We build field machinery in small series and sell it through dealers. Their growers need to spray wet ground and terraces that a tractor can't reach, so we want a battery-powered quadcopter drone for crop spraying.

1. Volume: 200 a year.
2. Payload: 40 L (40 kg) of spray liquid, put out as fine droplets at 10 L/min or more. The pilot must be able to set droplet size apart from flow.
3. Power: the pack that our dealers already stock: 68.4 V, 30 Ah, 13.4 kg, 280 mm wide, 133 mm deep and 302 mm high, with its plug under a nose that overhangs one wide side. It is swapped by hand.
4. Hover at full load: 11.3 kW at most, for 0.17 h (10 minutes) on a charge.
5. Mass: 48.4 kg with the pack and an empty tank; never over 100 kg at take-off.
6. Lift: 430 N peak at each rotor, which the structure must carry.
7. Height: 930 mm. For transport it packs down to a floor area of 1,200 x 1,000 mm, by one person without tools.
8. A spray outlet that catches in the crop, and is pulled toward the machine with 50 N, must neither break nor give way.
9. It stands fully loaded on a 15° slope.
10. The pilot must know the remaining liquid to within 1 L.
11. Environment: pesticide, liquid fertiliser, dust and hosing down; 0 to 45 °C; IP57.
12. Dealers must be able to exchange an arm, the tank or a pump with common hand tools.
13. We have our own machining, sheet-metal, welding and assembly shops, and regular suppliers for castings, extrusions, plastics, rubber, composites, coatings, springs and electronics.

## Design

**What 40 litres asks of four rotors**

I expect about 51 kg ready to fly, so 91 kg at take-off, or 893 N. Four rotors at 430 N give 1,720 N, 1.9 times that weight, and 1.75 times the weight at the 100 kg limit.

Power sets the propeller. Four discs of 1,220 mm sweep 4.7 m². Ideal hover power is 893^1.5 / √(2 x 1.2 x 4.7) = 8.0 kW, so 11.3 kW allows an overall efficiency of 70%. With 1,000 mm propellers the ideal rises to 9.7 kW and the efficiency would have to be 86%, which no motor and propeller reach. The rotors stand 1,456 mm apart across and 1,448 mm along, which leaves over 200 mm between tips.

Each motor needs 2.8 kW x 0.9 at about 1,850 rpm, or 13 N m. I buy a direct-drive outrunner rated at 13 N m, with a 26 N m peak, wired to its own 80 A controller. A reducer would add wear and mass for nothing. At peak speed a 190 g blade pulls with about 4 kN. Its pin is therefore held at both ends, by the hub and a top plate: 2 kN on the 9 mm spigot is 32 MPa.

**Arms that fold down**

Arms that swing sideways are the usual answer. Each reaches 654 mm from its hinge, and the hinges on one side are 742 mm apart. Folded along the frame, the arms would overlap by 566 mm, so front and rear would need different hinges and a fixed order.

Arms that fold down stay in their own corners, and one hinge serves all four. The price is that arm length is tied to hinge height: the pin lies 663 mm up, so the folded arm's lamp clears the floor by 9 mm.

At peak thrust the hinge carries 430 N x 580 mm = 249 N m. The pin lies under the tube, so thrust presses the two hinge faces together. The middle of the faces' upper wall lies 56 mm above the pin, which loads the pin with 4.4 kN. In double shear an 8 mm 42CrMo4 pin sees 45 MPa. The lever on top only stops the arm from dropping. It hooks over a lip, a set screw takes up its play, and a sprung bolt snaps shut under the lip. Two fingers draw the bolt.

The arm is a bought carbon tube, 50 mm outside and 46 mm inside. Where it leaves the hinge, 222 N m on 3,390 mm³ gives 65 MPa.

**A frame of stock box**

Two rails and two beams of 60 x 30 x 2 mm 6061-T6 box plug onto four milled corner sockets. A welded frame would be soft beside each weld, just where the arms' moments enter. The rail's worst moment, with no relief from the payload, is 430 N x 724 mm = 311 N m; at a 7 mm hole that is 66 MPa. Eight M6 screws through the webs hold each end of a beam on its socket.

Roots, sleeves and motor clamps have constant sections, so they are sawn from our own extrusions and milled. Sockets and levers are milled from solid.

**Legs and slope**

Splayed legs put the skids 706 mm apart, and the feet reach 338 mm fore and aft. Even with all the mass at the tank's top, 863 mm up, it would tip only at 21°. Each side is a weldment of two legs, a brace and two stubs. The leg heads, which bend most, are plugged in and screwed. The cross braces also carry forks, in which the folded arms click behind rubber cords.

**Weighing what sloshes**

A float loses: near the top 1 L is only about 5 mm of level, and a 5° tilt moves the level at the wall by 19 mm. So the tank stands on four 50 kg load cells.

HDPE grows more than the frame, by 252 mm x 0.157 mm/m per kelvin = 0.04 mm at each seat. A detent pin under each button's head keeps the tank down without bridging the cells. The play is 1.5 mm round the button and 1 mm between its neck and the pin, which allows 32 K either way, for across the machine a seat moves by only 0.031 mm per kelvin.

The tank is rotationally moulded, which suits a hollow body at 200 a year. A channel in its front breaks the slosh and gives the front hoses a way up. The liquid's middle lies 48 mm ahead of the rotors' centre, and the pack hangs behind the tank to balance it.

**Droplets**

Pressure nozzles tie droplet size to flow, so each rotor gets a spinning disc instead. At 13 L/min in total, a 94 mm disc at 14,000 rpm needs 0.054 kg/s x 69 m/s x 0.047 m = 0.18 N m; the motor is rated at 0.2 N m. Fertiliser of 1.3 kg/L needs 0.23 N m, so its flow must stay near 10 L/min. Two 6.5 L/min pumps hang under the tank, each with a bleed line so that it primes.

The discs hang on carbon rods that fold up along the arms. A 50 N pull at the middle of the atomizer's case, 425 mm below the pivot, loads the catch with 1.6 kN. Its notch wedges on a tapered tooth, and its pivot is level with the grip, so the pull doesn't lift it. Bracket, knuckle and catch are moulded in PA6-GF30, with 0.6° of draft.

**Current, leads and water**

Hover draws 11.3 kW / 68.4 V = 165 A, and spraying up to 24 A more. The socket is rated at 200 A, which they pass once the pack sags below about 65 V, so its maker must confirm that load. Two copper bars in a sealed guard feed the motors. The spray system has its own 40 A fuse, and optocouplers keep it apart from the flight controller. Leads snake inside the arm tubes, so that they have slack for the fold. Motors are IP68, plugs IP67, and the electronics box has a foam seal and a membrane vent. Canopies and covers are formed ABS, with 3° of draft.

**Building and exchanging**

The frame is screwed up first, then legs, nose electronics and power tray. Arms are built aside and pinned on. The tank is lowered in with its pumps, the canopies close nose and tail, and the pack drops in from above. An arm comes off with one hinge pin, its plugs and a hose coupling. The tank lifts out after four pins, its couplings and its plugs. A pump needs the cover's four screws, its own two, two hoses and a plug undone.

**Check against the brief**

The model that follows still lacks straps for the folded blades and a width for the strip that people must keep clear round the plot; both hold up its release, and so do the buyer's answer on the mass and the measuring of the dealers' packs.

- Volume: processes suit 200 a year.
- 40 L: met by estimate, with about 46 L to the brim. Flow: to be tested; the pumps are rated at 13 L/min, before losses in hoses and valves. Droplet size: to be tested; disc speed sets it apart from flow.
- Pack: fits its space of 281 x 133.3 mm, and lifts out by hand. With 0.3 mm to spare in depth, the dealers' packs must be measured before release.
- Hover power: to be tested; it needs 70% efficiency. Time: 2.05 kWh / 11.3 kW = 0.18 h for hover alone. The 0.17 h takes 94% of the charge, which the pack's maker must allow. With the spray running throughout, at up to 1.6 kW more, it would fall to 0.16 h, but 40 L at 10 L/min last only 4 minutes, or 0.11 kWh, which leaves 1.94 kWh / 11.3 kW = 0.17 h. That empties the pack, so a timed flight must show it.
- Empty mass: missed, about 51 kg. Can the buyer accept the extra 2.6 kg? The four frame boxes weigh only 1.7 kg together, so thinner walls can't save it. Take-off: met with water, 91 kg, but 40 L of fertiliser at 1.3 kg/L make it 103 kg, which the flight controller must refuse.
- 430 N: met at hinge, tube and frame, by the stresses above, for the pin bears over 300 MPa in shear, the tube about 300 and the box 240. The two lower M6 screws of each hinge root lie 39 mm below the root's top edge and take 430 N x 632 mm / (2 x 39 mm) = 3.5 kN each; in A2-70 they yield at 9 kN.
- Height: met, 930 mm over the cap's fins. A crown 15 mm higher would give nearly 3 L more slosh room, but would bring the fins to 945 mm; 46 L to the brim still take the 40 L.
- Folded: met, about 1,050 x 870 mm, without tools.
- 50 N pull: to be tested, for the nylon catch has to carry 1.6 kN. An outward pull bears on the bracket's end wall and is to be tested too.
- 15° slope: met, 21°.
- Liquid to 1 L: to be tested in flight.
- 0 to 45 °C: heating from 20 °C takes 0.8 mm of the 1 mm at the tank's seats, so their welding jig must hold 0.2 mm; motors, pack and electronics are to be tested hot. Chemicals: to be tested, for pesticide can craze the ABS covers. IP57: to be tested.
- Exchange with hand tools: met.

Four rotors can't keep the machine level if one fails. The flight controller must therefore hold each flight inside the mapped plot, and people must keep out of it and of a strip round it as wide as a crippled machine can still fly, which has to be worked out from its speed, its height and the fall of the ground. Only the pack's switch, or pulling the pack, cuts the supply, and both lie between the rotors. The pilot's radio therefore has a guarded button, on which the flight controller stops every rotor, disc and pump.

Still open: only friction holds the folded blades, and they stand upright over motors without a brake, so they need tying to the arms for every journey, with four hook-and-loop straps, which aren't in the model yet and must be added.

design.py (build123d, millimetres) builds the pieces and their assembly, and ends with product, the parts list, where each made piece names the folder of its shop programs. Part 1 of 5:

FILE: design.py
"""Folding quadcopter crop sprayer, 40 litres. The nose points to -y; +x is its left side."""

import math
from collections import defaultdict
from functools import cache

from build123d import *


# ======== Sizes ========
# ---- Frame: two rails and two beams of box section on four corner sockets
ARM_Z, HINGE_X, HINGE_Y, ARM_ANGLE = 694, 268, 371, 37.5
BOX_W, BOX_H, BOX_WALL = 30, 60, 2
FRAME_TOP, FRAME_UNDER = ARM_Z + BOX_H / 2, ARM_Z - BOX_H / 2
RAIL_X, RAIL_END, BEAM_Y, BEAM_END = 205, 292, 325, 175
RAIL_SPIGOT, BEAM_SPIGOT, SPIGOT_PLAY, SPIGOT_LEAD = 230, 90, 0.15, 1  # where the spigots end in the boxes
SOCKET_GUSSET, SOCKET_FILLET, SOCKET_LIGHT_D, BEAM_LIGHT_X = (296, 179.5), 8.5, 24, (119, 146)
WELL_S, WELL_D, CABLE_WAY = -82, 36, 20  # the cables rise through the socket and turn into the arm
LINER = (18.5, 24, 21.8, 1)  # in the cable way: bore, length, flange, flange thickness
LEG_Y, PLATE_SCREWS, RAIL_SCREW_Y, RAIL_SPARES = 261, (23, 15), (252, 270), (30, 11)
BEAM_SCREW_X, BEAM_SCREW_Y = 147, 7  # a pair in each flange
WEB_SCREW_X, WEB_SCREW_Z = (101, 164), 15  # four M6 in each web clamp a beam on its spigot, and carry the arm's moment
FRAME_THREAD = 12
CELL_Y, CELL_PITCH, CELL_FLANGE, CELL_TOP, CELL_BUTTON = (-222, 96), 60, 4, 29, (196, 14, 15)  # the mushroom button's x, diameter and height
BUTTON_NECK = (7, 7.5)  # diameter and height
CLIP_Y, CLIP_X, CLIP_LOOP, CLIP_T = (-185, 0, 185), 197, (17, 10.4), 3
FUSE_CLIP = (50, 333)  # under the rear beam
GUIDE_Y, BUFFER_Y, GUIDE_SCREW_Z = 176, -206, 11
GUIDE_SPAN, GUIDE_H, GUIDE_WALL, GUIDE_LIP = (162, 216), 108, 3, (20, 4)
GUIDE_PLAY, GUIDE_FLARE, LIP_FLARE = (0.5, 0.3), (10, 18), (5, 12)  # beside and before the pack; each lead-in's width and height
BUFFER, SPACER_D = (12, 20, 44), 7
PAD, PAD_X, PAD_RIVET_Z = (5, 30, 55), 60, 14  # on the rear beam, where the battery leans

# ---- Landing gear
LEG_D, LEG_SPLAY, LEG_PLAY = 28, 11.5, 0.25
LEG_WALL, GEAR_WALL = 2.5, 1.5  # the legs are thicker than skids and braces, for the weld softens their knees
PLATE_T, PLATE_W, HEEL_GAP, LEG_SHOULDER, LEG_SPIGOT, LEG_NECK = 5, 62, 3, 15, 40, 6.5
SKID_Z, SKID_END, BRACE_Z = 25, 342, 372
HEEL_X = RAIL_X + BOX_W / 2 + HEEL_GAP
SKID_X = HEEL_X + (FRAME_UNDER - SKID_Z) * math.tan(math.radians(LEG_SPLAY))
LEG_HEEL, LEG_KNEE = ((z - SKID_Z) / math.cos(math.radians(LEG_SPLAY)) for z in (FRAME_UNDER, BRACE_Z))
KNEE_X = SKID_X - LEG_KNEE * math.sin(math.radians(LEG_SPLAY))
SIDE_BRACE_D, SIDE_BRACE_END = 18, 250
STUB_D, STUB_WALL, STUB_SPAN = 20, 1.8, (168, 274)
CROSS_D, CROSS_END, CROSS_KNEE, CROSS_NOSE, CROSS_R = 16, 244, 135, (72, 520, 435), 40
TEE_D, TEE_L, TEE_SHOULDER, TEE_SPIGOT, TEE_SCREW_Z, TEE_FILLET = 35, 44, 19, 30, 34, 8.5
FOOT_D, FOOT_WAIST, FOOT_L, FOOT_RIB, FOOT_GRIP = 50, 39, 58, 17, 0.35
CRADLE_H, CRADLE_WALL, CRADLE_SCREW_X, CRADLE_BASE, CRADLE_SEAT = 22, 3, (186, 230), (176, 240), 6.5
CRADLE_TIP, CRADLE_HALF, CRADLE_MOUTH, CRADLE_SLOT, CRADLE_PILOT = 50, 38, 29, (-69, 16), 19
DETENT_D, DETENT_BORE, DETENT_AT, DETENT_GRIP = 6, 3, (37, 27.25), 0.4  # hollow rubber cords in the jaws, along and across the arm

# ---- Arm hinge: x runs out along the arm from the fold's pin, z is up from the tube's middle
TUBE_D, TUBE_BORE, TUBE_SPAN, TUBE_PLAY = 50, 46, (12, 610), 0.1
HINGE_D, HINGE_BORE, HINGE_FOOT, SEAM = 56, 44, -40, 8
FOLD_Z, FOLD, PIN_D, PIN_PLAY, PIN_HEAD = -31, 90, 8, 0.04, (12, 2.5)
PIN_THREAD = 9.5  # ends inside the cheek, so that the pin is solid where it shears
PIN_SOCKET, PIN_PILOT = (4, 4), (4.1, 5.5)  # a hexagon in the head holds the pin while its screw is turned: across and deep
FOLD_PLAY = 0.07  # leaves room for the nickel
ROOT_FACE, ROOT_FLOOR, ROOT_SCREW, ROOT_SLOT = -52, 8, 11.3, (-10, 14.1)
EAR_HALF, EAR_BACK, EAR_TOP, LEVER_Z = 14, -11, 41, 33
SLEEVE_END, KEEL_HALF, SLIT, SLEEVE_SCREW_X, SLEEVE_SCREW_Z, SLEEVE_RIVET_X = 64, 13, 3, (36, 54), -33, 37
LIP_R, LIP_HALF, LIP_Z = 69.5, 9, (36.1, 45.5)  # the lip's underside and the rib's top
HOOK_GAP, HOOK_ANGLE, HOOK_SCREW = 0.5, 6, (5, 10)  # a set screw in the lever's hook takes up the play
LEVER_HALF, LEVER_PLAY, LEVER_HEEL, LEVER_ROOF, LEVER_END, LEVER_CORNER = 21, 0.2, 7.5, 46, 95, 5.2
LEVER_WAIST, LEVER_TIP, LEVER_THROAT = 24, 14, 12.2  # where the lever begins to narrow; half widths of its tip and of its channel's end
LEVER_NOTCH = (86, 6, 38)  # in the tip, for the set screw's key: x, width and floor
LEVER_BACK = [(LEVER_END, 43, 4), (72, 50, 30), (22, 54, 60), (-LEVER_HEEL, 50, 6)]
LOCK_X, LOCK_Z, LOCK_PIN, LOCK_TRAVEL, LOCK_PLAY, LOCK_PRESS = 75, 32, (5, 68), 5, 0.1, 0.02
BOLT_D, BOLT_TAIL_D, BOLT_SPAN, BOLT_LAND, BOLT_LEAD = 8, 4, (65.5, 80), 1, 34  # the lock's bolt, with the lead-in under its nose
LOCK_SPRING = {"wire": 0.7, "outer": 7.4, "active_coils": 4, "free_length": 14, "fitted_length": 11}
BUSH = (10, 9.5, 15, 1)  # outside, length, flange, flange thickness
SLACK_X, SLACK_PITCH, SLACK_WAVE, SLACK_R = 90, 56, 27, 24  # the leads snake in the tube, and straighten as the arm folds
COLLAR_X, COLLAR_L, COLLAR_WALL, COLLAR_WEB, BAND_W, BAND_T = (102, 258), 18, 2.5, 9, 7, 0.6
COLLAR_LUG, COLLAR_SCREW_Z = (4, 36), 32
HOSE_D, HOSE_EYE, HOSE_SAG, FORK_TIP = 8, (-30, -22), -58, -90
SEAT_SPAN, SEAT_T, SEAT_ARC = (-51, -39), 6, (12, 56)  # foam on each root's shoulders, which the canopy's notch squeezes by a third

# ---- Arm tip: the origin is on the rotor's axis, which leans round the tube for yaw
ROTOR_X, ROTOR_LEAN = 580, 4
CLAMP_SPAN, WING_HALF, WING_Z, NECK_HALF, CLAMP_KEEL = (-55, 53), 39, (28, 33), 14, (15, -37)
CLAMP_SCREW_X, CLAMP_SCREW_Z, CLAMP_RIVET_X, CLAMP_WINDOWS = (-42, 28), -31.5, -8, ((-30, 16), 7, 22)
WING_SCREW_Y, MOTOR_SCREW_X, ESC_SCREW_X, LAMP_SCREW_X = 33, (-20, 20), -49, 44
MOTOR_D, MOTOR_BASE_D, BELL_Z, BELL_WALL, BELL_SLOTS = 120, 88, (44, 79, 85, 90), 2.5, (20, 15)
STATOR_D, STATOR_Z, STATOR_TEETH, MAGNETS, MOTOR_SHAFT, MOTOR_BEARING = 111, (52, 74), 36, 42, 15, (32, 9)
ESC_SPAN, ESC_TOP, ESC_FINS, ESC_CABLE_X = (-202, -62), 64, (8, 7.6), -100
STRAP_SPAN, STRAP_T, STRAP_TOP, STRAP_SCREWS, STRAP_WINDOW = (-180, -112), 1.5, 36, ((-171, -121), 30), (40, 130)
AERIAL_AT, AERIAL_D, ARM_AERIAL_L, NOSE_AERIAL_L = (46, 8), 9, 125, 92
LAMP_D, LAMP_END, LAMP_SPIGOT, LAMP_TAB, LAMP_THREAD = 58, 74, 17, (61, -42), 10
HUB_W, HUB_FOOT, HUB_Z, HUB_SCREW, HUB_PLATE_T, HUB_WAIST, HUB_PILOT = 32, 20, (94, 105, 119), (10, 8.5), 5, 2.5, 4
BLADE_X, WASHER_D, WASHER_T = 32, 28, 1
SHIM_T = 1  # each pivot's shim is picked from 0.5 to 1.5 in steps of 0.1, to leave its disc spring 1.0 high
POST_D, POST_PLAY, POST_PRESS, POST_HEAD, BLADE_BUSH_D = 12, 0.1, 0.03, (17, 3), 14  # the blade's steel pin and bush
POST_SPIGOT, POST_NUT, POST_RELIEF, POST_END = 9, 8, (6.4, 1.5), 11  # in the top plate, and the thread above it, with its relief's diameter and radius
DISC_SPRING = (25, 12.2, 0.7)  # DIN 2093 C 25: 1.6 high when free and 1.0 as fitted, two thirds of its stroke, where it presses with 550 N; flat, it lets the washers take a blade's flapping
HUB_TURN = {(1, -1): -69, (-1, -1): -66, (1, 1): 69, (-1, 1): -71}
BLADE_LAG = {(1, -1): (-5, 1), (-1, -1): (0, 0), (1, 1): (5, -1), (-1, 1): (0, 0)}

# ---- Spray rod: the origin is on its pivot
ROD_PIVOT, ROD_OFFSET, ROD_FOLD = (-2, -72), 8, 90
DRAFT, PIVOT_HOLE = 0.6, 5.03
BRACKET_SPAN, BRACKET_HALF, BRACKET_ROOF, BRACKET_FOOT = (-60, 26.5), 18.5, 3.5, -12
BRACKET_CHEEK = [(-60, 24), (-42, 19), (-29, 9), (-11, BRACKET_FOOT)]
BRACKET_SCREWS, HOSE_LUG = ((-28, 14), 8), (-55, -28.5, 25)
BRACKET_SLOT = 2  # one row of holes is slotted, for the clamp's slit closes between the rows
KNUCKLE_HALF, KNUCKLE_REACH, KNUCKLE_WALL, KNUCKLE_PLAY = 14.3, 14.7, 3.5, 0.05
KNUCKLE_WAIST, KNUCKLE_RIBS = (0, -36), (-28, -46)  # the cheeks give way to the thumb when the rod is stowed
TOOTH_T, TOOTH_TOP, TOOTH_HALF, TOOTH_WEDGE, TOOTH_ROOM = 5, 15, 13.5, (6, 6), 1  # each tooth ends in a wedge (height, angle), which the catch's notch grips without play
FLANGE_D, FLANGE_T, FLANGE_Z, FLANGE_SCREW = 54, 4, -64, 20
CATCH_AT, CATCH_HALF, CATCH_BAR, CATCH_JAW, CATCH_HORN, CATCH_LOOP = (-22, 13), 4, 6, 3, (13, 22.5), (-50, 9.5, 22, 12)
CATCH_UNDER, CATCH_BLEND, CATCH_HUMP = 14, 4, (2, 23.5)  # the bar's underside, its radius into the hub, and the corner of the hump that bridges the notch
NOTCH_R, NOTCH_RISE, NOTCH_ARCH = 1.2, 0.6, 2.5  # the notch's roof is an arch: its corners' radius, and its crown's rise and radius
CATCH_CORES, CORE_H = (((-9.5, 18), 12), ((1.5, 19), 5), ((8.5, 21), 3)), 2  # pockets that keep the catch's walls even: place and length of each, and their height
CATCH_WING = (14, 3.2, 30)  # a thumb rest on the loop: length, thickness and reach
CATCH_SPRING_X, CATCH_SPRING = -6, {"wire": 0.8, "outer": 8, "active_coils": 4, "free_length": 14, "fitted_length": 10.5}
DRIVER_D, DRIVER_H, HEAD_D, HEAD_L, ROD_D, ROD_BORE, ROD_SEAT, GLUE = 48, 20, 23, 84, 18, 15, (40, 14), 0.1
ADAPTER_L, ADAPTER_TOP_D, ADAPTER_RIM, ADAPTER_NECK, ADAPTER_SCREW = 29, 22, 5, 7, (17, 6)
TIE_Z, TIE_W, TIE_T = (-166, -264), 3.6, 1.2
ATOMIZER_Z, ATOMIZER_D, ATOMIZER_L, STUD = -407, 43, 36, 12
VALVE_X, HOSE_BEND_X = -73, -4  # the anti-drip valve lies against the bracket's lug, and beyond it the hose turns down
DISC_D, DISC_Z, DISC_T, VANES, VANE_R, VANE_H = 94, -56, 2, 24, 38, 2.5
HOOD_MOUTH, HOOD_TOP, HOOD_LAND, SPINDLE_D, SPINDLE_FLAT = 36, -38, 4.4, 6, 2.4
ELBOW_AT, ELBOW_STUD, ELBOW_REACH = (22.5, -30), (6, 5), (9, 22)
PUSH_IN_WALL, PUSH_IN_DEEP = 3, 15  # round a hose in its push-in socket

# ---- Tank: rows are (height, half width, front, rear, corner radius)
TANK_WALL, TANK_BAR = 3, 0.05
TANK_FLOOR, TANK_SHOULDER, TANK_TOP = 452, 762, 863
TANK_BELLY = [(TANK_FLOOR, 116, -100, 34, 34), (506, 134.6, -206.6, 138.6, 34), (536, 136.2, -208.2, 140.2, 34), (645, 172, -250, 153, 44), (TANK_SHOULDER + 30, 174, -254, 155, 44)]
TANK_CROWN = [(TANK_SHOULDER, 223, -268, 166, 46), (800, 226, -271, 168, 46), (823, 223, -268, 165, 46), (849, 202, -248, 144, 44), (TANK_TOP, 80, -212, 104, 24)]
TANK_SWEEP = (8, 26, 0.62)  # the crown's front and rear sweep back this far toward the corners; the rear stays straight for this share of its width
TANK_BROW = (0.28, 0.46, 0.07)  # the crown's front stands out in the middle: where it begins and ends to fall back, and how far, as shares of the half width
TANK_CHANNEL = (64, -110, 746, 18, 1)  # in the belly's front, against sloshing: half width, floor, roof, corner radius and draft
TANK_EDGE, TANK_LIP, TANK_CREASE = 9, 6, 2
TANK_POCKET, TANK_POCKET_X, TANK_POCKET_Z, TANK_POCKET_DEEP = 62, 48, (722, 648), 6  # stiffening pockets in the rear wall
NECK_AT, NECK_D, NECK_PITCH, NECK_THREAD, NECK_BAND = (-77, -66), 228, 6, 13, (866, 25)  # the band's height, and the angle of its screw
NECK_TOP, NECK_MOUTH, RING_H, RING_BORE, RING_NOSE = 879, 200, 28, 194, (220, 7)  # the threaded ring on the neck; its plain nose squares the cap before the thread starts
DIMPLE_D, DIMPLE_DEEP, DIMPLE_DRAFT = 24, 12, 5  # room for each seat's cup and for the moulding's scatter
TANK_SEAT, SEAT_CUP, SEAT_PLAY, SEAT_LEAD = (58, 38, 8), (21, 11), 1.5, 1  # a pad on each load cell; its cup's diameter and height, and its play round the button, in which the tank grows and shrinks on the frame
TANK_PIN, TANK_PIN_X, TANK_PIN_RING = 4, 6.5, (20, 1.5)  # passes under the button's head
STANDPIPE_AT, STANDPIPE_L, BLEED_D, BLEED_ORIFICE = (28, -170), 100, 4, 0.8  # each pump bleeds its air back to the tank, above the liquid
OUTLET_Y, OUTLET_D, OUTLET_PITCH, OUTLET_END, OUTLET_THREAD, OUTLET_RELIEF = 2, 34, 2, 434, 12, 31
OUTLET_HOLE, OUTLET_BORE, OUTLET_FLANGE, OUTLET_SEAT = 25, 20, (46, 3), 1.5  # the seat squeezes its O-ring by a quarter

# ---- Filler cap, strainer and vent
CAP_WALL, CAP_RIM, CAP_SKIRT, CAP_FINS, CAP_FIN, CAP_FIN_TURN = 3.5, 3.4, 24, 4, (30, 4.4, 21), 17
CAP_DISH_D, CAP_FLOOR, CAP_CROWN, CAP_RIB, VENT_D, VENT_SEAT = 148, 4, 15, 3, 12, 13
CAP_LAND, CAP_RUN_OUT, GASKET_BORE, GASKET_T, GASKET_SQUEEZE = 207, 9, 208, 3, 1
STRAINER_DEEP, STRAINER_WALL, STRAINER_RIM, STRAINER_SLOTS = 87, 2, 205, 30  # the tank is full, with 40 litres, when the liquid wets the strainer's floor
STRAINER_D, STRAINER_SLOT, STRAINER_VENTS = 182, 1.5, (12, 94, 24)  # slots in the rim let the air out round the cup: number, radius and arc

# ---- Formed covers: plans are (x, distance from the middle) at the rim, from the middle outward
SHELL_T, SHELL_DRAFT = 2, 3
CANOPY_OPEN, CANOPY_CORNER, CANOPY_EDGE = 292, 22, 8  # the edge toward the tank; radii
FRONT_RIM, FRONT_NOSE = 642, 485
FRONT_PLAN, FRONT_APRON = [(126, 463), (216, 372), (264, 310), (237, 283)], 742  # the wall toward the tank ends at this height, above the frame
FRONT_ROOF = [(260, (811, 809, 802, 789, 772, 750, 731, 716)), (345, (821, 818, 807, 788, 771, 750, 731, 716)), (410, (810, 807, 797, 783, 770, 750, 731, 716)),
              (460, (791, 789, 783, 776, 767, 749, 731, 716)), (500, (772, 771, 769, 766, 761, 747, 730, 716))]  # (distance from the middle, heights)
FRONT_ROOF_X = (0, 45, 90, 125, 165, 215, 260, 300)
HORN_AT, HORN_TOP, HORN_D, HORN_TAPER = (BEAM_SCREW_X, 358), 838, 35, 12
REAR_RIM, REAR_NOSE = 630, 457
REAR_PLAN = [(118, 457), (218, 372), (264, 310), (222, 268)]
REAR_TOP, REAR_BROW = (329, 795), (455, 759)  # (distance from the middle, height)
REAR_WING = (112, 24)  # x where the wings begin to fall, and their slope
REAR_OPENING, REAR_LIP = [(84, 376, 34), (104, 322, 16), (188, 322, 24), (206, 250)], (744, 6)  # the edge round the battery and its latch rolls down to this height, with this radius
ARM_NOTCH, NOTCH_SPAN = 64, (-62, -22)
FRONT_SCREW, REAR_SCREW = (35, 728), (42, 669)  # along the wall or from the middle, and height
COVER_TOP, COVER_KNEE, COVER_TIP, COVER_EDGE = 532, 464, 332, 12
COVER_TIP_Y, COVER_TUNNEL = (-58, -4), (54, 94, 382)  # the tunnel's half widths at roof and mouth, and its roof
COVER_VEE = [(-170, COVER_TOP), (-44, 459), (-10, 459), (112, COVER_TOP)]
COVER_SCREW, COVER_BEAD = (80, 520), (104, 476, 9, 4)  # a bead's x, lower end, radius and height
COVER_DRAIN = (111, 8)  # in each keel: x and diameter
COVER_WINDOW = (106, 48, -11)  # in the tunnel's roof, for the filter's bowl, the cock and the drain: length, width and y

# ---- Propeller blade: rows are (distance from the pivot, leading edge, chord, thickness, pitch angle, rise)
BLADE_ROOT_R, BLADE_ROOT_T = 15.8, 10
BLADE_ROWS = [(22, 15, 30, 9, 0, 0), (40, 19, 44, 9, 7, 0), (64, 25, 72, 10, 16, 0), (92, 30, 102, 11, 25, 0), (130, 32, 108, 10, 24, 1), (200, 32, 99, 9, 18, 3), (290, 30, 87, 7, 13, 7),
              (380, 27, 75, 6, 10, 11), (460, 23, 64, 5, 8, 14), (520, 17, 55, 4, 7, 14), (556, 8, 44, 3, 7, 11), (578, -4, 30, 2, 6, 8)]

PUMP_Y, PUMP_NUT, PUMP_EYE, PUMP_BLEED = -40, 32, 40, (54, -30, 18)
COCK_D, COCK_WALL, COCK_SPAN, COCK_PORT, COCK_HANDLE = 28, 4, (-30, 8), (14, -18), (36, 8)  # heights count from the pumps' axis; the port's diameter and height
COCK_SHUT, COCK_DRAIN, COCK_COLLAR, DRAIN_Y, DRAIN_D = 90, 180, (31, 2), 28, 16
BOWL_D, BOWL_BORE, BOWL_END, BOWL_SPIGOT, BOWL_PITCH, SCREEN_D = 40, 32, -43, 5, 1.5, 19
PUMP_Z, PUMP_SPAN, PUMP_D, PUMP_PORT, PUMP_SCREWS, TEE_PORT_D, FOOT_T = 412, (22, 118), 50, (-36, 15), (84, 32), 24, 4
METER_AT, METER_SCREW_X, METER_PIPE, METER_HALF, METER_TWIN = 0.33, 80, 15, 35, 7.5  # the meter's place is a share of the tank's front slope
FEED_D, PUMP_GLAND = 10, (108, 30)  # the hose from pump to meter; where a pump's lead leaves it
BOSS_HOLE, BOSS_D, BOSS_T, BOSS_L, BOSS_THREAD = 10, 17, 2, 13, 11
CORD, OUTLET_RING, PUMP_RING, PUMP_GROOVE = 2, 24, 21, (27, 29.7)  # O-rings: cord, bores, and a groove along each spigot

# ---- Battery, its socket and the busbars
BATTERY_HALF, BATTERY_Y, BATTERY_Z, BATTERY_NOSE, BATTERY_RIBS = 140, (172, 304.6), (470, 772), (70, 366, 746), (12, 20)
BATTERY_POST, BATTERY_LEAD, STRAP_AT = 24, 4, (108, 12)  # the corner posts that run in the guides, the foot's chamfer, and the handle's anchors
LATCH_AT, LATCH_HALF, LATCH_OPEN, KEEPER = (352, 756), 27, 14, (356, 738)  # the pivot lies in front of the hook, so that a lifting pack pulls the latch shut
LATCH_BUTTON, LATCH_HOOK, LATCH_PLAY, LATCH_BEZEL = (343, 365, 779), 3.5, 0.5, (84, 36, 6)  # the button's front, rear and top; the raised rim round it
BAR_Y, BAR, BAR_POST, TERMINAL_X, LUG_X, DOCK_SCREW = (377, 405), (200, 16, 5), (58, 20), 30, (72, 93), (45, 391)
LUG_T, LUG_REACH, LUG_DROP, GUARD_SIZE = 2, 10.5, 17, (244, 64, 46)
CONTACT_W, CONTACT_T, CONTACT_POST, DOCK_THREAD = 20, 2.5, (14, 26.5), 10.5
CONTACT_THREAD, INSERT_THREAD = 18, 6  # in a contact's post; in each end of an insulating post, with 8 mm between them
WELL_HALF, WELL_Y, WELL_FLOOR, WELL_PLAY, WELL_LEAD = 48, (318, 340), 731, 1, 2  # open to the front, so that it holds no water; the play leaves the load to the guides
FACE_SEAL_T, FACE_SEAL_SQUEEZE = 5, 1.4  # foam round each blade and round the data pins, which the pack's weight squeezes
DATA_PINS, DATA_GLAND = (4, 3.6, 1.5), (349, 735)  # number, pitch and diameter; where their lead leaves the socket
POWER_D, SUPPLY_D, AVIONICS_D = 7, 4.5, 2.5  # leads of 10, 4 and 0.75 mm2

# ---- Trays and the electronics box
TRAY_T, TRAY_R, TRAY_HALF, TRAY_NOSE, TAB_W, TAB_OVER = 3, 3, 172, 462, 24, 12
RIB, RIB_END, RIB_SCREW_Y, TRAY_RIVET_X = (20, 15), 418, 408, (-60, 0, 60)  # two ribs and six rivets put the front tray's first mode above the blades' 87 Hz
LID_Y, LID_SIZE, LID_CORNER, LID_FLANGE, LID_SCREW_X, SEAL_T, SEAL_STOP = 403, (232, 88, 68), 14, 14, 62, 3, 2
PORT_D, PORT_X, PORT_Y, LEAD_RING = 25, (-36, 0, 36), 378, 8
SIDE_LEADS = {"pump": (270, 5), ("atomizer", -1): (218, 5), ("atomizer", 1): (322, 5), ("throttle", -1): (172, 3), ("throttle", 1): (8, 3), "antenna": (48, 3), "aerial": (132, 3), "link": (90, 2)}  # in a port's seal: angle, diameter
MIDDLE_LEADS = {("supply", 1): (240, SUPPLY_D), ("supply", -1): (300, SUPPLY_D), ("avionics", 1): (345, AVIONICS_D), ("avionics", -1): (195, AVIONICS_D), "weighing": (35, 4), "meter": (145, 4), "data": (90, 3)}
BOARD, BOARD_Y, BOARD_HOLES = (124, 52, 1.6), 417, (57, 21)
STANDOFF, AERIAL_STANDOFF = (3, 4.2, 8, 4), (4, 7.1, 12, 6.5)  # thread, barrel, length and the thread's depth
PLUGS = {"supply": (0, 19), "control": (0, -21), **{(load, side): (-side * (k + 0.5) * 19, -1) for side in (1, -1) for k, load in enumerate(("pump", "rear atomizer", "front atomizer"))}}
MODULES = {"Flight controller": ((88, 403), (44, 72, 22)), "Power module": ((-88, 421), (44, 36, 18)), "Radio receiver": ((-88, 383), (44, 32, 14))}
NOSE_AERIAL, WEIGH_HUB, WEIGH_RIVET_X, RTK_HEAD = (105, 378), (76, 30, 22), 46, (27, 58, 10)

# ---- Fittings that hang in a lead or hose: diameter and length
IN_LINE = {"Lead plug": (10, 40), "Hose coupling": (13, 40), "Anti-drip valve": (13, 30),
           "Power plug": (11, 44), "Signal plug": (8, 30), "Coaxial plug": (7, 24), "Spray fuse": (20, 70), "Avionics fuse": (14, 48)}

# ======== Helpers ========
UP, DOWN = (Align.CENTER, Align.CENTER, Align.MIN), (Align.CENTER, Align.CENTER, Align.MAX)
SIDES, CORNERS = (1, -1), ((1, -1), (-1, -1), (1, 1), (-1, 1))
PITCH = {3: 0.5, 4: 0.7, 5: 0.8, 6: 1.0, 8: 1.25, 10: 1.5}
CLEAR = {3: 3.2, 4: 4.3, 5: 5.3, 6: 6.4}
RIVET_HOLE, RIVET_GRIP, NUT_HOLE, NUT_HEAD, CLINCH_HOLE, PILOT_HOLE = 4.1, 5, 7, 0.6, 5.4, 3.5
X, Y, Z = Vector(1, 0, 0), Vector(0, 1, 0), Vector(0, 0, 1)


def outline(corners, radius=0):
    """A flat face through corners (x, y) or (x, y, radius)."""
    face = Face(Wire.make_polygon([c[:2] for c in corners]))
    for corner in corners:
        if size := corner[2] if len(corner) > 2 else radius:
            face = face.fillet_2d(size, [face.vertices().sort_by_distance((*corner[:2], 0))[0]])
    return face if face.normal_at().Z > 0 else -face


def mirrored(half):
    """The corners of an outline that is symmetric about its second axis."""
    return [*half, *[(-c[0], *c[1:]) for c in reversed(half) if c[0]]]


def facing(at, way):
    """A place whose z points along way."""
    return Plane(Vector(at), z_dir=way).location


def block(xs, ys, zs, mode=Mode.ADD):
    with Locations((min(xs), min(ys), min(zs))):
        Box(*(abs(a - b) for a, b in (xs, ys, zs)), align=Align.MIN, mode=mode)


def pegs(places, d, length):
    with Locations(*places):
        Cylinder(d / 2, length, align=UP)


def holes(places, d, depth):
    """Holes that go in against each place's z."""
    with Locations(*places):
        Cylinder(d / 2, depth, align=DOWN, mode=Mode.SUBTRACT)


def tapped(places, d, depth):
    """Blind threads, with the tap drill two pitches deeper."""
    holes(places, d, depth)
    holes(places, round(d - PITCH[d], 1), depth + 2 * PITCH[d])


def turned(corners, radius=0):
    """A solid of revolution about z, from corners (radius, z)."""
    return Solid.revolve(Plane.XZ * outline(corners, radius), 360, Axis.Z)


def across(corners, half, radius=0):
    """A side profile (x, z), drawn out to both sides."""
    return Solid.extrude(Plane.XZ.offset(half) * outline(corners, radius), Y * 2 * half)


def threads(places, d, depth, male=False, pitch=None):
    return [{"male": male, "d": d, "pitch": pitch or PITCH[d], "from": tuple(p.position), "to": tuple((p * Pos(0, 0, -depth)).position)} for p in places]


def meeting_angle(along, above, gap):
    """How far a point, along and above its pivot, turns until it stands gap above the pivot."""
    return round(math.degrees(math.asin(gap / math.hypot(along, above)) - math.atan2(above, along)), 1)


def arm_frame(sx, sy):
    return Pos(sx * HINGE_X, sy * HINGE_Y, ARM_Z) * Rot(0, 0, math.degrees(math.atan2(sy * math.tan(math.radians(ARM_ANGLE)), sx)))


def tip_frame(hand):
    return Pos(ROTOR_X, 0, 0) * Rot(hand * ROTOR_LEAN, 0, 0)


def on_arm(x, y, radius=0):
    """A corner in plan, given along and across the rear left arm."""
    point = (arm_frame(1, 1) * Pos(x, y)).position
    return point.X, point.Y, radius


def flipped(sx, sy):
    """Turns a piece of the rear left corner, which is the same either way up, to another corner."""
    return Rot(0, 0, 90 - 90 * sy) * Rot(0, 90 - 90 * sx * sy, 0)


# ======== Standard parts ========


def make_screw(d, length, head):
    """A hexagon socket screw; head is the outline of its head."""
    with BuildPart() as screw:
        add(turned([(0, -length), (0.4 * d, -length), (d / 2, 0.1 * d - length), (d / 2, 0), *head, (0, head[-1][1])]))
        with BuildSketch(Plane.XY.offset(head[-1][1])):
            RegularPolygon(0.31 * d, 6, major_radius=False)
        extrude(amount=-0.55 * head[-1][1], mode=Mode.SUBTRACT)
    return screw.part


def make_cap_screw(d, length):
    r = {4: 7, 5: 8.5, 6: 10}[d] / 2
    return make_screw(d, length, [(r, 0), (r, 0.9 * d), (r - 0.1 * d, d)])


def make_button_screw(d, length):
    r, h = 5.25 if d == 6 else 0.95 * d, 0.55 * d
    return make_screw(d, length, [(r, 0), (r, 0.15 * h), (0.78 * r, 0.68 * h, 0.8 * d), (0.42 * r, h)])


def make_tapping_screw(length):
    with BuildPart() as screw:
        add(turned([(0, -length), (0.4, -length), (2.1, 3.4 - length), (2.1, 0), (4, 0), (4, 2), (2.6, 3.5), (0, 3.5)]))
        with Locations((0, 0, 3.5)), PolarLocations(0, 2, angular_range=180):
            Box(4.4, 1, 4, mode=Mode.SUBTRACT)
    return screw.part


def make_set_screw(d, length):
    with BuildPart() as screw:
        add(turned([(0, -length), (d / 2 - 0.6, -length), (d / 2, 0.6 - length), (d / 2, 0), (0, 0)]))
        with BuildSketch():
            RegularPolygon(d / 4, 6, major_radius=False)
        extrude(amount=-0.39 * length, mode=Mode.SUBTRACT)
    return screw.part


def make_lock_nut(d):
    flats, hexagon, height = {3: (5.5, 2.4, 4), 5: (8, 4.7, 6.2), 8: (13, 6.8, 9.2)}[d]
    with BuildPart() as nut:
        with BuildSketch():
            RegularPolygon(flats / 2, 6, major_radius=False)
        extrude(amount=hexagon)
        Cylinder(0.46 * flats, height, align=UP)
        Hole(d / 2)
    return nut.part


def make_ring(bore, outside, length):
    with BuildPart() as ring:
        Cylinder(outside / 2, length, align=UP)
        Hole(bore / 2)
    return ring.part


def make_spring(spring):
    return make_ring(spring["outer"] - 2 * spring["wire"], spring["outer"], spring["fitted_length"])


def make_blind_rivet():
    back = -RIVET_GRIP
    return turned([(0, 0.5), (1.2, 0.5), (1.2, 1.7), (2.9, 1.4), (4.2, 0.6), (4.2, 0), (2, 0), (2, back), (2.9, back - 1.4), (2.2, back - 4), (0, back - 4)])


def make_rivet_nut():
    return turned([(2.8, NUT_HEAD), (3.95, NUT_HEAD), (3.95, 0), (3.45, 0), (3.45, -11.9), (2.5, -11.9), (2.5, -6.4), (2.8, -6.4)])


def make_clinch_nut():
    return turned([(2, -0.9), (CLINCH_HOLE / 2, -0.9), (CLINCH_HOLE / 2, 0), (3.95, 0), (3.95, 2), (2, 2)])


def make_bush():
    outside, length, flange, t = BUSH
    return turned([(PIN_D / 2, t), (flange / 2, t), (flange / 2, 0), (outside / 2, 0), (outside / 2, t + 0.8 - length), (outside / 2 - 0.4, t - length), (PIN_D / 2, t - length)])


def make_liner():
    bore, length, flange, t = LINER
    return turned([(bore / 2, t, 0.8), (flange / 2, t), (flange / 2, 0), (CABLE_WAY / 2, 0), (CABLE_WAY / 2, -length), (bore / 2, -length, 0.6)])


def make_grommet(hole, panel, leads):
    """With a barb that is pushed through the panel. Leads are its openings, as (x, y, diameter); each is slit to the rim, so that a finished lead is laid in."""
    r, lip, barb = hole / 2, hole / 2 + min(3, hole / 6), 0.58 * hole
    with BuildPart() as grommet:
        add(turned([(0, 2), (lip, 2, 0.8), (lip, 0), (r, 0), (r, -panel), (barb, -panel), (barb, -panel - 0.5), (r - 0.5, -panel - 2), (0, -panel - 2)]))
        for x, y, d in leads:
            holes([Pos(x, y, 2)], d, panel + 4)
            with Locations(Pos(x, y) * Rot(0, 0, math.degrees(math.atan2(y, x)))):
                Box(hole, 0.05, 4 * panel, align=(Align.MIN, Align.CENTER, Align.CENTER), mode=Mode.SUBTRACT)
    return grommet.part


def make_standoff(d, barrel, length, depth):
    with BuildPart() as standoff:
        Cylinder(barrel / 2, length, align=UP)
        holes([Pos(0, 0, length)], d, depth)
    return standoff.part


def make_fitting(name):
    """Two barrels that meet in a collar."""
    r, half = (size / 2 for size in IN_LINE[name])
    barrel = [(r, 4), (r - 1, 5), (r - 1, half, 0.8), (0, half)]
    return turned([*[(c[0], -c[1], *c[2:]) for c in reversed(barrel)], *barrel])


def make_p_clip():
    """Drawn closed, with its fixing hole on the origin and the cables along y."""
    reach, r = CLIP_LOOP
    with BuildPart() as clip:
        with BuildSketch(Plane.XZ):
            with Locations((-reach, r)):
                Circle(r)
            Polygon((-reach, 0), (6, 0), (6, CLIP_T), (-reach, CLIP_T), align=None)
            with Locations((-reach, r)):
                Circle(9, mode=Mode.SUBTRACT)
        extrude(amount=6, both=True)
        Hole(CLEAR[5] / 2)
    return clip.part


def make_tie(d):
    """Drawn tight round a rod and the hose beside it."""
    with BuildPart() as tie:
        with BuildSketch():
            for grown, mode in ((TIE_T, Mode.ADD), (0, Mode.SUBTRACT)):
                lean = math.asin((d - HOSE_D) / (d + HOSE_D))
                ends = [(0, d / 2 + grown), ((d + HOSE_D) / 2, HOSE_D / 2 + grown)]
                for x, r in ends:
                    with Locations((x, 0)):
                        Circle(r, mode=mode)
                add(outline([(x + r * math.sin(lean), side * r * math.cos(lean)) for side in SIDES for x, r in ends[::side]]), mode=mode)
        extrude(amount=TIE_W / 2, both=True)
        block((-d / 2 - 4.6, -d / 2 - TIE_T / 2), (-3.2, 3.2), (-3.1, 3.1))
    return tie.part


def make_elbow():
    """Its stud goes into the port along -z; the hose comes in along -x."""
    (stud, length), (high, reach) = ELBOW_STUD, ELBOW_REACH
    mouth = facing((reach, 0, high), X)
    with BuildPart() as elbow:
        with BuildSketch():
            RegularPolygon(5, 6, major_radius=False)
        extrude(amount=2)
        pegs([Pos(0, 0, -length)], stud, length + high)
        with Locations(mouth):
            add(turned([(0, -reach - 5.5), (5.5, -reach - 5.5, 3), (5.5, -PUSH_IN_DEEP - 1), (HOSE_D / 2 + 2.5, -PUSH_IN_DEEP), (HOSE_D / 2 + 2.5, -3), (5, -3), (5, -1.2), (6.5, -1.2), (6.5, 0), (0, 0)]))
        holes([mouth], HOSE_D, PUSH_IN_DEEP)
        holes([mouth], 4, reach + 2)
        holes([Pos(0, 0, high)], 3.9, high + length)
    return elbow.part


def make_o_ring(bore):
    return Solid.make_torus((bore + CORD) / 2, CORD / 2)


def make_lug(barrel):
    """A ring terminal whose barrel stands at a right angle."""
    with BuildPart() as lug:
        add(Solid.extrude(outline([(-5.5, -5.5, 5), (LUG_REACH + 2, -5.5, 2), (LUG_REACH + 2, 5.5, 2), (-5.5, 5.5, 5)]), Z * LUG_T))
        pegs([Pos(LUG_REACH, 0)], barrel, LUG_DROP)
        holes([Pos(LUG_REACH, 0, LUG_DROP)], barrel - 2, 9)
        holes([Pos(0, 0, LUG_T)], CLEAR[5], LUG_T)
    return lug.part


def make_band():
    """An ear clamp, closed round a collar."""
    r = TUBE_D / 2 + COLLAR_WALL
    with BuildPart() as band:
        pegs([facing((0, 0, 0), X)], 2 * (r + BAND_T), BAND_W)
        block((0, BAND_W), (-3, 3), (-r - 5, -r + 1))
        holes([facing((0, 0, 0), -X)], 2 * r, BAND_W)
    return band.part


def make_neck_band():
    """A worm-drive clamp, with its screw along y."""
    r = NECK_D / 2
    with BuildPart() as band:
        Cylinder(r + BAND_T, BAND_W, align=UP)
        block((r - 1, r + 9), (-8, 8), (0, BAND_W))
        with BuildSketch(Plane.XZ.offset(-8)), Locations((r + 5, BAND_W / 2)):
            RegularPolygon(BAND_W / 2, 6, major_radius=False)
        extrude(amount=-6)
        Hole(r)
    return band.part


# ======== Frame ========
ROOT_SCREWS = [facing((ROOT_FACE, a * ROOT_SCREW, b * ROOT_SCREW), X) for a, b in CORNERS]
PLATE_HOLES = [(a * PLATE_SCREWS[0], b * PLATE_SCREWS[1]) for a, b in CORNERS]
SPIGOT_HALF, SPIGOT_TOP = BOX_W / 2 - BOX_WALL - SPIGOT_PLAY, BOX_H / 2 - BOX_WALL - SPIGOT_PLAY
SOCKET_ARM = Pos(0, 0, -ARM_Z) * arm_frame(1, 1)
BEAM_HOLES = [(a * BEAM_SCREW_X, BEAM_Y + b * BEAM_SCREW_Y) for a, b in CORNERS]
TRAY_RIVETS = [(x, BEAM_Y + side * BEAM_SCREW_Y) for x in TRAY_RIVET_X for side in SIDES]
FUSE_SEAT = Plane((*FUSE_CLIP, FRAME_UNDER), x_dir=-Y, z_dir=-Z).location
WEB_HOLES = [(x, side * WEB_SCREW_Z) for x in WEB_SCREW_X for side in SIDES]
SOCKET_TAPS = [Pos(*at, SPIGOT_TOP) for at in [*[(RAIL_X, y) for y in RAIL_SCREW_Y], *BEAM_HOLES[::2]]]
SOCKET_WEB_TAPS = [facing((x, BEAM_Y + SPIGOT_HALF, z), Y) for x, z in WEB_HOLES]
SOCKET_SIDE_TAPS = [facing((RAIL_X + SPIGOT_HALF, LEG_Y + y, z), X) for y, z in PLATE_HOLES]
SOCKET_LIGHTS = [facing((RAIL_X + SPIGOT_HALF, LEG_Y, 0), X), *[facing((x, BEAM_Y + SPIGOT_HALF, 0), Y) for x in BEAM_LIGHT_X]]
CELL_NUT_Y = [y for cell in CELL_Y for side in SIDES if abs(y := cell + side * CELL_PITCH / 2) < RAIL_SPIGOT]
GUIDE_SCREWS = [(y, ARM_Z + side * GUIDE_SCREW_Z) for y in (GUIDE_Y, BUFFER_Y) for side in SIDES]


def make_socket():
    """Joins a rail, a beam and an arm. Drawn at the rear left corner; turned over, it fits the other hand."""
    rail, beam, lead, slope = (RAIL_X - SPIGOT_HALF, RAIL_X + SPIGOT_HALF), (BEAM_Y - SPIGOT_HALF, BEAM_Y + SPIGOT_HALF), SPIGOT_LEAD, math.tan(math.radians(ARM_ANGLE))
    near, far = on_arm(ROOT_FACE, -HINGE_D / 2), on_arm(ROOT_FACE, HINGE_D / 2)
    with BuildPart() as socket:
        with BuildSketch():
            add(outline([(rail[0], RAIL_SPIGOT, lead), (rail[1], RAIL_SPIGOT, lead), (rail[1], near[1] - (near[0] - rail[1]) * slope, SOCKET_FILLET), near, far, (far[0] - (far[1] - beam[1]) / slope, beam[1], SOCKET_FILLET),
                         (BEAM_SPIGOT, beam[1], lead), (BEAM_SPIGOT, beam[0], lead), (SOCKET_GUSSET[1], beam[0], SOCKET_FILLET), (rail[0], SOCKET_GUSSET[0], SOCKET_FILLET)]))
            with Locations(on_arm(WELL_S, 0)[:2]):
                Circle(WELL_D / 2, mode=Mode.SUBTRACT)
        extrude(amount=BOX_H / 2, both=True)
        for side in SIDES:
            block((rail[0] - 5, rail[1] + 5), (RAIL_SPIGOT, RAIL_END), (side * SPIGOT_TOP, side * BOX_H), Mode.SUBTRACT)
            block((BEAM_SPIGOT, BEAM_END), (beam[0] - 5, beam[1] + 5), (side * SPIGOT_TOP, side * BOX_H), Mode.SUBTRACT)
        tapped([*SOCKET_TAPS, *SOCKET_SIDE_TAPS, *[facing((p.position.X, p.position.Y, -SPIGOT_TOP), -Z) for p in SOCKET_TAPS]], 5, FRAME_THREAD)
        holes(SOCKET_WEB_TAPS, 6, BOX_W)
        holes(SOCKET_LIGHTS, SOCKET_LIGHT_D, BOX_W)
        holes([SOCKET_ARM * p for p in ROOT_SCREWS], 6, 20)
        holes([SOCKET_ARM * facing((ROOT_FACE, 0, 0), X)], CABLE_WAY, ROOT_FACE - WELL_S)
    return socket.part


def pad_rivets(x, y):
    return [facing((x, y, side * PAD_RIVET_Z), -Y) for side in SIDES]


def rail_holes(side):
    """(place, diameter, depth) in a rail, about its own middle."""
    top, outer = BOX_H / 2, side * BOX_W / 2
    return [*[(facing((outer, end * LEG_Y + y, z), X * side), CLEAR[5], 2 * BOX_WALL) for end in SIDES for y, z in PLATE_HOLES],
            *[(facing((outer, y, z - ARM_Z), X * side), d, depth) for y, z in GUIDE_SCREWS for d, depth in ((CLEAR[4], BOX_W), (SPACER_D + 0.1, 2 * BOX_WALL))],
            *[(Pos(0, end * y, top), CLEAR[5], 2 * BOX_WALL) for end in SIDES for y in RAIL_SCREW_Y],
            *[(Pos(0, y, top), NUT_HOLE, 2 * BOX_WALL) for y in CELL_NUT_Y],
            *[(facing((outer, a * RAIL_SPARES[0], b * RAIL_SPARES[1]), X * side), CLEAR[3], 2 * BOX_WALL) for a, b in CORNERS],
            *[(facing((side * (CLIP_X - RAIL_X), y, -top), -Z), NUT_HOLE, 2 * BOX_WALL) for y in CLIP_Y]]


def beam_holes(front):
    if front:
        rivets = [*[Pos(side * WEIGH_RIVET_X, 0, BOX_H / 2) for side in SIDES], *[facing((x, y - BEAM_Y, -BOX_H / 2), -Z) for x, y in TRAY_RIVETS]]
    else:
        rivets = [p for side in SIDES for p in pad_rivets(side * PAD_X, -BOX_W / 2)]
    return [*[(Pos(x, y - BEAM_Y, BOX_H / 2), CLEAR[5], BOX_H) for x, y in BEAM_HOLES], *[(facing((side * x, BOX_W / 2, z), Y), CLEAR[6], BOX_W) for side in SIDES for x, z in WEB_HOLES],
            *[(p, RIVET_HOLE, 2 * BOX_WALL) for p in rivets], *[(Pos(0, -BEAM_Y, -ARM_Z) * FUSE_SEAT, NUT_HOLE, 2 * BOX_WALL)] * (not front)]


def make_box(plane, end, drilled):
    with BuildPart() as box:
        with BuildSketch(plane):
            Rectangle(BOX_W, BOX_H)
            Rectangle(BOX_W - 2 * BOX_WALL, BOX_H - 2 * BOX_WALL, mode=Mode.SUBTRACT)
        extrude(amount=end, both=True)
        for place, d, depth in drilled:
            holes([place], d, depth)
    return box.part


def make_rail(side):
    return make_box(Plane.XZ, RAIL_END, rail_holes(side))


def make_beam(front):
    return make_box(Plane.YZ, BEAM_END, beam_holes(front))


def make_load_cell():
    """Drawn on the left rail, with its button inboard."""
    (button_x, button_d, button_h), (neck_d, neck_h) = CELL_BUTTON, BUTTON_NECK
    screws = [Pos(0, side * CELL_PITCH / 2, CELL_FLANGE) for side in SIDES]
    with BuildPart() as cell:
        with BuildSketch():
            RectangleRounded(BOX_W, CELL_PITCH + 16, 7)
        extrude(amount=CELL_FLANGE)
        with BuildSketch():
            RectangleRounded(BOX_W, 46, 5)
        extrude(amount=CELL_TOP)
        fillet(cell.faces().sort_by(Axis.Z)[-1].edges(), 2)
        with Locations((button_x - RAIL_X, 0, CELL_TOP)):
            add(turned([(0, 0), (neck_d / 2, 0), (neck_d / 2, neck_h), (button_d / 2, neck_h), (button_d / 2, button_h, 2), (0, button_h)]))
        holes(screws, CLEAR[5], CELL_FLANGE)
        holes([facing((0, side * CELL_PITCH / 2, 0), -Z) for side in SIDES], 8.5, 0.6)
    return cell.part

def make_guide():
    """Funnels the battery's front corner in and holds it, and keeps the tank off it. Drawn on the left rail; the same either way up."""
    rail, wall, half = RAIL_X - BOX_W / 2, GUIDE_WALL, GUIDE_H / 2
    face, front, (flare, rise), (lip, thick) = BATTERY_HALF + GUIDE_PLAY[0], BATTERY_Y[0] - GUIDE_PLAY[1], GUIDE_FLARE, GUIDE_LIP
    middle, width, land = sum(GUIDE_SPAN) / 2, GUIDE_SPAN[1] - GUIDE_SPAN[0], half - rise
    bosses = [(GUIDE_Y, side * GUIDE_SCREW_Z) for side in SIDES]
    tip = [(front, land, 6), (front - LIP_FLARE[0], land + LIP_FLARE[1], 1), (front - LIP_FLARE[0] - thick + 0.5, land + LIP_FLARE[1] - 1.5, 1), (front - thick, land - 1, 2)]

    def funnel(inset):
        side = [(rail, half), (face + flare + 1.15 * inset, half), (face + inset, land - 0.27 * inset, 8 - inset)]
        return across([*side, *[(c[0], -c[1], *c[2:]) for c in reversed(side)]], RAIL_END)

    with BuildPart() as pocket:
        with BuildSketch(Plane.YZ.offset(rail)):
            with Locations((middle, 0)):
                RectangleRounded(width - 2 * wall, GUIDE_H - 2 * wall, 3)
            with Locations(*[(middle, z) for _, z in bosses]):
                Rectangle(width, 2, mode=Mode.SUBTRACT)
        extrude(amount=face - rail, taper=DRAFT)
        add(funnel(wall), mode=Mode.INTERSECT)
    with BuildPart() as guide:
        with BuildSketch(Plane.YZ.offset(rail)), Locations((middle, 0)):
            RectangleRounded(width, GUIDE_H, 6)
        extrude(amount=face - rail - 1, taper=DRAFT)
        add(funnel(0), mode=Mode.INTERSECT)
        with BuildSketch(Plane.YZ.offset(face + flare)):
            add(outline([*tip, *[(y, -z, r) for y, z, r in reversed(tip)]]))
        extrude(amount=-flare - lip, taper=DRAFT)
        add(pocket.part, mode=Mode.SUBTRACT)
        with BuildSketch(Plane.YZ.offset(face)), Locations(*bosses):
            Circle(5)
        extrude(amount=rail - face, taper=DRAFT)
        holes([facing((rail, y, z), X) for y, z in bosses], PILOT_HOLE, 18)
        with BuildSketch(Plane.YZ.offset(face)), Locations(*bosses):
            Circle(3.2)
        extrude(amount=rail - face - 20, taper=1, mode=Mode.SUBTRACT)
    return guide.part


def make_buffer():
    with BuildPart() as buffer:
        Box(*BUFFER)
        holes([facing((BUFFER[0] / 2, 0, side * GUIDE_SCREW_Z), X) for side in SIDES], 4, BUFFER[0])
    return buffer.part


def make_pad():
    """Takes the battery's lean off its plug. The mitre leads the pack in, and the rivets' heads are sunk."""
    thick, wide, long = PAD
    with BuildPart() as pad:
        with BuildSketch(Plane.YZ):
            add(outline([(0, -long / 2), (0, (long + thick) / 2), (-thick, (long - thick) / 2), (-thick, -long / 2)]))
        extrude(amount=wide / 2, both=True)
        holes(pad_rivets(0, -thick), RIVET_HOLE, thick)
        holes(pad_rivets(0, -thick), 10, thick + BOX_WALL - RIVET_GRIP)
    return pad.part


# ======== Landing gear ========
UPRIGHT = Rot(0, LEG_SPLAY, 0)  # the frame's axes, seen from a leg
PLATE_SEATS = [UPRIGHT * facing((PLATE_T - HEEL_GAP, y, BOX_H / 2 + z), X) for y, z in PLATE_HOLES]
HEAD_SCREW = facing((-LEG_D / 2, 0, -LEG_SHOULDER - LEG_SPIGOT / 2), -X)
LEG_SCREW, TEE_RIVET = facing((-LEG_D / 2, 0, TEE_SCREW_Z), -X), facing((-TEE_D / 2, 0, 0), -X)
LEG_SCREWS = [LEG_SCREW, Pos(0, 0, LEG_HEEL) * HEAD_SCREW]
TEE_SPIGOT_D = LEG_D - 2 * LEG_WALL - LEG_PLAY
DETENTS = [Pos(*on_arm(DETENT_AT[0], side * DETENT_AT[1])[:2], -CRADLE_H / 2) for side in SIDES]
STUB_COPE = facing((KNEE_X, 0, 0), (-math.sin(math.radians(LEG_SPLAY)), 0, math.cos(math.radians(LEG_SPLAY)))) * Pos(0, 0, STUB_D)
CROSS_PATH = [Vector(x, y - LEG_Y, z - BRACE_Z) for x, y, z in mirrored([(CROSS_END, LEG_Y, BRACE_Z), (CROSS_KNEE, LEG_Y, BRACE_Z), CROSS_NOSE])]


def side_frame(sx):
    """On a skid's axis, with z up the legs."""
    return Pos(sx * SKID_X, 0, SKID_Z) * Rot(0, 0, 90 - 90 * sx) * Rot(0, -LEG_SPLAY, 0)


def make_tube(plane, d, wall, span):
    with BuildPart() as tube:
        with BuildSketch(plane.offset(span[0])):
            Circle(d / 2)
            Circle(d / 2 - wall, mode=Mode.SUBTRACT)
        extrude(amount=span[1] - span[0])
    return tube.part


def make_leg():
    with BuildPart() as leg:
        add(make_tube(Plane.XY, LEG_D, LEG_WALL, (TEE_SHOULDER, LEG_HEEL - LEG_SHOULDER)))
        holes(LEG_SCREWS, CLEAR[5], LEG_D / 4)
    return leg.part


def make_leg_head():
    """A plate for the rail's side, with a rib that runs down to a spigot in the leg. Drawn along the leg, about its heel."""

    def upright(x, z, radius=0):
        corner = (UPRIGHT * Pos(x, 0, z)).position
        return corner.X, corner.Z, radius

    r, back, front = LEG_D / 2, -HEEL_GAP, PLATE_T - HEEL_GAP
    top, neck = [upright(front, BOX_H), upright(back, BOX_H)], upright(back, -LEG_NECK, LEG_NECK)
    with BuildPart() as head:
        add(across([upright(back, 0), upright(front, 0), *top], PLATE_W / 2))
        add(across([(r, -LEG_SHOULDER), *top, neck, (-r, neck[1], 3), (-r, -LEG_SHOULDER)], r))
        pegs([facing((0, 0, -LEG_SHOULDER), -Z)], TEE_SPIGOT_D, LEG_SPIGOT)
        chamfer(head.faces().sort_by(Axis.Z)[0].edges(), 0.4)
        holes(PLATE_SEATS, CLEAR[5], PLATE_T)
        tapped([HEAD_SCREW], 5, FRAME_THREAD + LEG_WALL)
    return head.part


def make_side_brace():
    with BuildPart() as brace:
        add(make_tube(Plane.XZ, SIDE_BRACE_D, GEAR_WALL, (-SIDE_BRACE_END, SIDE_BRACE_END)))
        holes([Pos(0, side * LEG_Y, LEG_D / 2) for side in SIDES], LEG_D, LEG_D)
        holes([facing((0, 0, -SIDE_BRACE_D / 2), -Z)], 3, SIDE_BRACE_D / 4)  # vent for welding
    return brace.part


def make_stub():
    with BuildPart() as stub:
        add(make_tube(Plane.YZ, STUB_D, STUB_WALL, STUB_SPAN))
        holes([STUB_COPE], LEG_D, 2 * STUB_D)
        holes([facing((x, STUB_D / 2, 0), Y) for x in CRADLE_SCREW_X], CLEAR[4], STUB_D)
    return stub.part


def make_cross_brace():
    with BuildPart() as brace:
        with BuildLine():
            FilletPolyline(*CROSS_PATH, radius=CROSS_R)
        with BuildSketch(Plane.YZ.offset(CROSS_END)):
            Circle(CROSS_D / 2)
            Circle(CROSS_D / 2 - GEAR_WALL, mode=Mode.SUBTRACT)
        sweep()
        holes([facing((side * x, CROSS_D / 2, 0), Y) for side in SIDES for x in CRADLE_SCREW_X], CLEAR[4], CROSS_D)
    return brace.part


def make_skid():
    with BuildPart() as skid:
        add(make_tube(Plane.XZ, LEG_D, GEAR_WALL, (-SKID_END, SKID_END)))
        holes([Pos(0, side * LEG_Y) * TEE_RIVET for side in SIDES], RIVET_HOLE, TEE_D / 3)
    return skid.part


def make_tee():
    with BuildPart() as tee:
        with BuildSketch(Plane.XZ) as section:
            Circle(TEE_D / 2)
            Rectangle(LEG_D, TEE_SHOULDER, align=(Align.CENTER, Align.MIN))
            fillet([v for v in section.vertices() if 1 < v.Y < TEE_SHOULDER - 1], TEE_FILLET)
            Circle((LEG_D + LEG_PLAY) / 2, mode=Mode.SUBTRACT)
        extrude(amount=TEE_L / 2, both=True)
        pegs([Pos(0, 0, TEE_SHOULDER)], TEE_SPIGOT_D, TEE_SPIGOT)
        chamfer(tee.faces().sort_by(Axis.Z)[-1].edges(), 0.4)
        holes([TEE_RIVET], RIVET_HOLE, TEE_D / 3)
        tapped([LEG_SCREW], 5, FRAME_THREAD + LEG_WALL)
    return tee.part


def make_foot():
    rib = [(FOOT_WAIST / 2, FOOT_L / 2 - FOOT_RIB - 3, 2), (FOOT_D / 2, FOOT_L / 2 - FOOT_RIB, 2), (FOOT_D / 2, FOOT_L / 2 - FOOT_RIB / 2 - 1.5), (FOOT_D / 2 - 2, FOOT_L / 2 - FOOT_RIB / 2, 0.8),
           (FOOT_D / 2, FOOT_L / 2 - FOOT_RIB / 2 + 1.5), (FOOT_D / 2, FOOT_L / 2, 3), (LEG_D / 2 - FOOT_GRIP, FOOT_L / 2, 1)]
    with BuildPart() as foot:
        add(turned([*rib, *[(r, -z, *more) for r, z, *more in reversed(rib)]]))
    return foot.part


def make_cradle():
    """A ribbed fork that takes the folded arm behind two rubber cords, and lets its rod by. Drawn at the rear left corner; the same either way up."""
    jaw, base, wall, (slot_end, slot_half) = -FOLD_Z, LEG_Y + CRADLE_SEAT, CRADLE_WALL, CRADLE_SLOT
    heel, instep = on_arm(slot_end - 14, CRADLE_HALF - 12, 10), on_arm(slot_end + 22, -CRADLE_HALF, 20)
    ribs = [((CRADLE_BASE[0], base + 28), (CRADLE_BASE[1] + 12, base + 28)), *[((x, base), (x, base + 28)) for x in CRADLE_SCREW_X], ((CRADLE_SCREW_X[0], base + 28), on_arm(slot_end, 0)), ((CRADLE_SCREW_X[1], base + 28), on_arm(slot_end, 0)),
            *[(on_arm(x, -CRADLE_HALF), on_arm(x, CRADLE_HALF)) for x in (-36, -8, 14)]]
    with BuildSketch() as plan:
        add(outline([(CRADLE_BASE[0], base, 2), (CRADLE_BASE[1], base, 2), instep, on_arm(CRADLE_TIP, -CRADLE_HALF, 4), on_arm(CRADLE_TIP, CRADLE_HALF, 4), on_arm(-20, CRADLE_HALF, 40), heel, (CRADLE_BASE[0], base + 34, 20)]))
        with Locations(Pos(HINGE_X, HINGE_Y) * Rot(0, 0, ARM_ANGLE)):
            add(outline([(slot_end, -slot_half, 12), (jaw, -slot_half), (jaw, slot_half), (slot_end, slot_half, 12)]), mode=Mode.SUBTRACT)
            add(outline([(jaw, -TUBE_D / 2), (CRADLE_TIP - 4, -TUBE_D / 2), (CRADLE_TIP + 1, -CRADLE_MOUTH), (CRADLE_TIP + 1, CRADLE_MOUTH), (CRADLE_TIP - 4, TUBE_D / 2), (jaw, TUBE_D / 2)]), mode=Mode.SUBTRACT)
            with Locations((jaw, 0)):
                Circle(TUBE_D / 2, mode=Mode.SUBTRACT)
    with BuildSketch(Plane.XY.offset(CRADLE_H / 2)) as pockets:
        add(offset(plan.sketch, -wall, mode=Mode.PRIVATE))
        add(outline([(CRADLE_BASE[0], base), (CRADLE_BASE[1] + 9, base), (CRADLE_BASE[1] + 9, LEG_Y + STUB_D / 2 + 2), (CRADLE_BASE[0], LEG_Y + STUB_D / 2 + 2)]), mode=Mode.SUBTRACT)
        for a, b in ribs:
            SlotArc(Edge.make_line(a[:2], b[:2]), wall - 0.6, mode=Mode.SUBTRACT)
        with Locations(*[tuple(p.position)[:2] for p in DETENTS]):
            Circle(DETENT_D / 2 + wall - 0.6, mode=Mode.SUBTRACT)
    with BuildSketch(Plane.XY.offset(CRADLE_H / 2)) as grooves, Locations(*[tuple(p.position)[:2] for p in DETENTS]):
        Circle((DETENT_D - DETENT_GRIP) / 2 + 0.1)
    with BuildPart() as cradle:
        extrude(plan.sketch, amount=CRADLE_H / 2, taper=DRAFT)
        extrude(pockets.sketch, amount=(wall - CRADLE_H) / 2, taper=DRAFT, mode=Mode.SUBTRACT)
        extrude(grooves.sketch, amount=-CRADLE_H / 2, taper=DRAFT, mode=Mode.SUBTRACT)
        mirror(about=Plane.XY)
        pegs([facing((x, base + 1, 0), Y) for x in CRADLE_SCREW_X], 9, 20)
        holes([facing((CRADLE_BASE[1] + 9, LEG_Y, 0), X)], STUB_D, 2 * CRADLE_HALF + 9)
        holes([facing((x, base, 0), -Y) for x in CRADLE_SCREW_X], PILOT_HOLE, CRADLE_PILOT)
    return cradle.part


# ======== Arm hinge ========
LEVER_OPEN = meeting_angle(-EAR_BACK, EAR_TOP - LEVER_Z, LEVER_ROOF - LEVER_Z)
HOOK_SEAT = Pos(0, 0, LEVER_Z) * Rot(0, -HOOK_ANGLE, 0) * facing((LIP_R, 0, 0), X)
HOOK_TAP = HOOK_SEAT * Pos(0, 0, LEVER_END + 1 - LIP_R)
BOLT_BORE = facing((LIP_R + HOOK_GAP, 0, LOCK_Z), -X)
DRILL_POINT = math.tan(math.radians(90 - 118 / 2))
BOLT_DEEP = BOLT_SPAN[1] + LOCK_SPRING["fitted_length"] - LIP_R - HOOK_GAP - (BOLT_D - LOCK_SPRING["outer"]) / 2 * DRILL_POINT  # the spring seats in the drill's cone
COLLAR_SCREW = facing((COLLAR_WEB / 2, COLLAR_LUG[0], COLLAR_SCREW_Z), Y)
SLEEVE_SCREWS = [facing((x, KEEL_HALF, SLEEVE_SCREW_Z), Y) for x in SLEEVE_SCREW_X]


def both_sides(x, half, z=0):
    return [facing((x, side * half, z), Y * side) for side in SIDES]
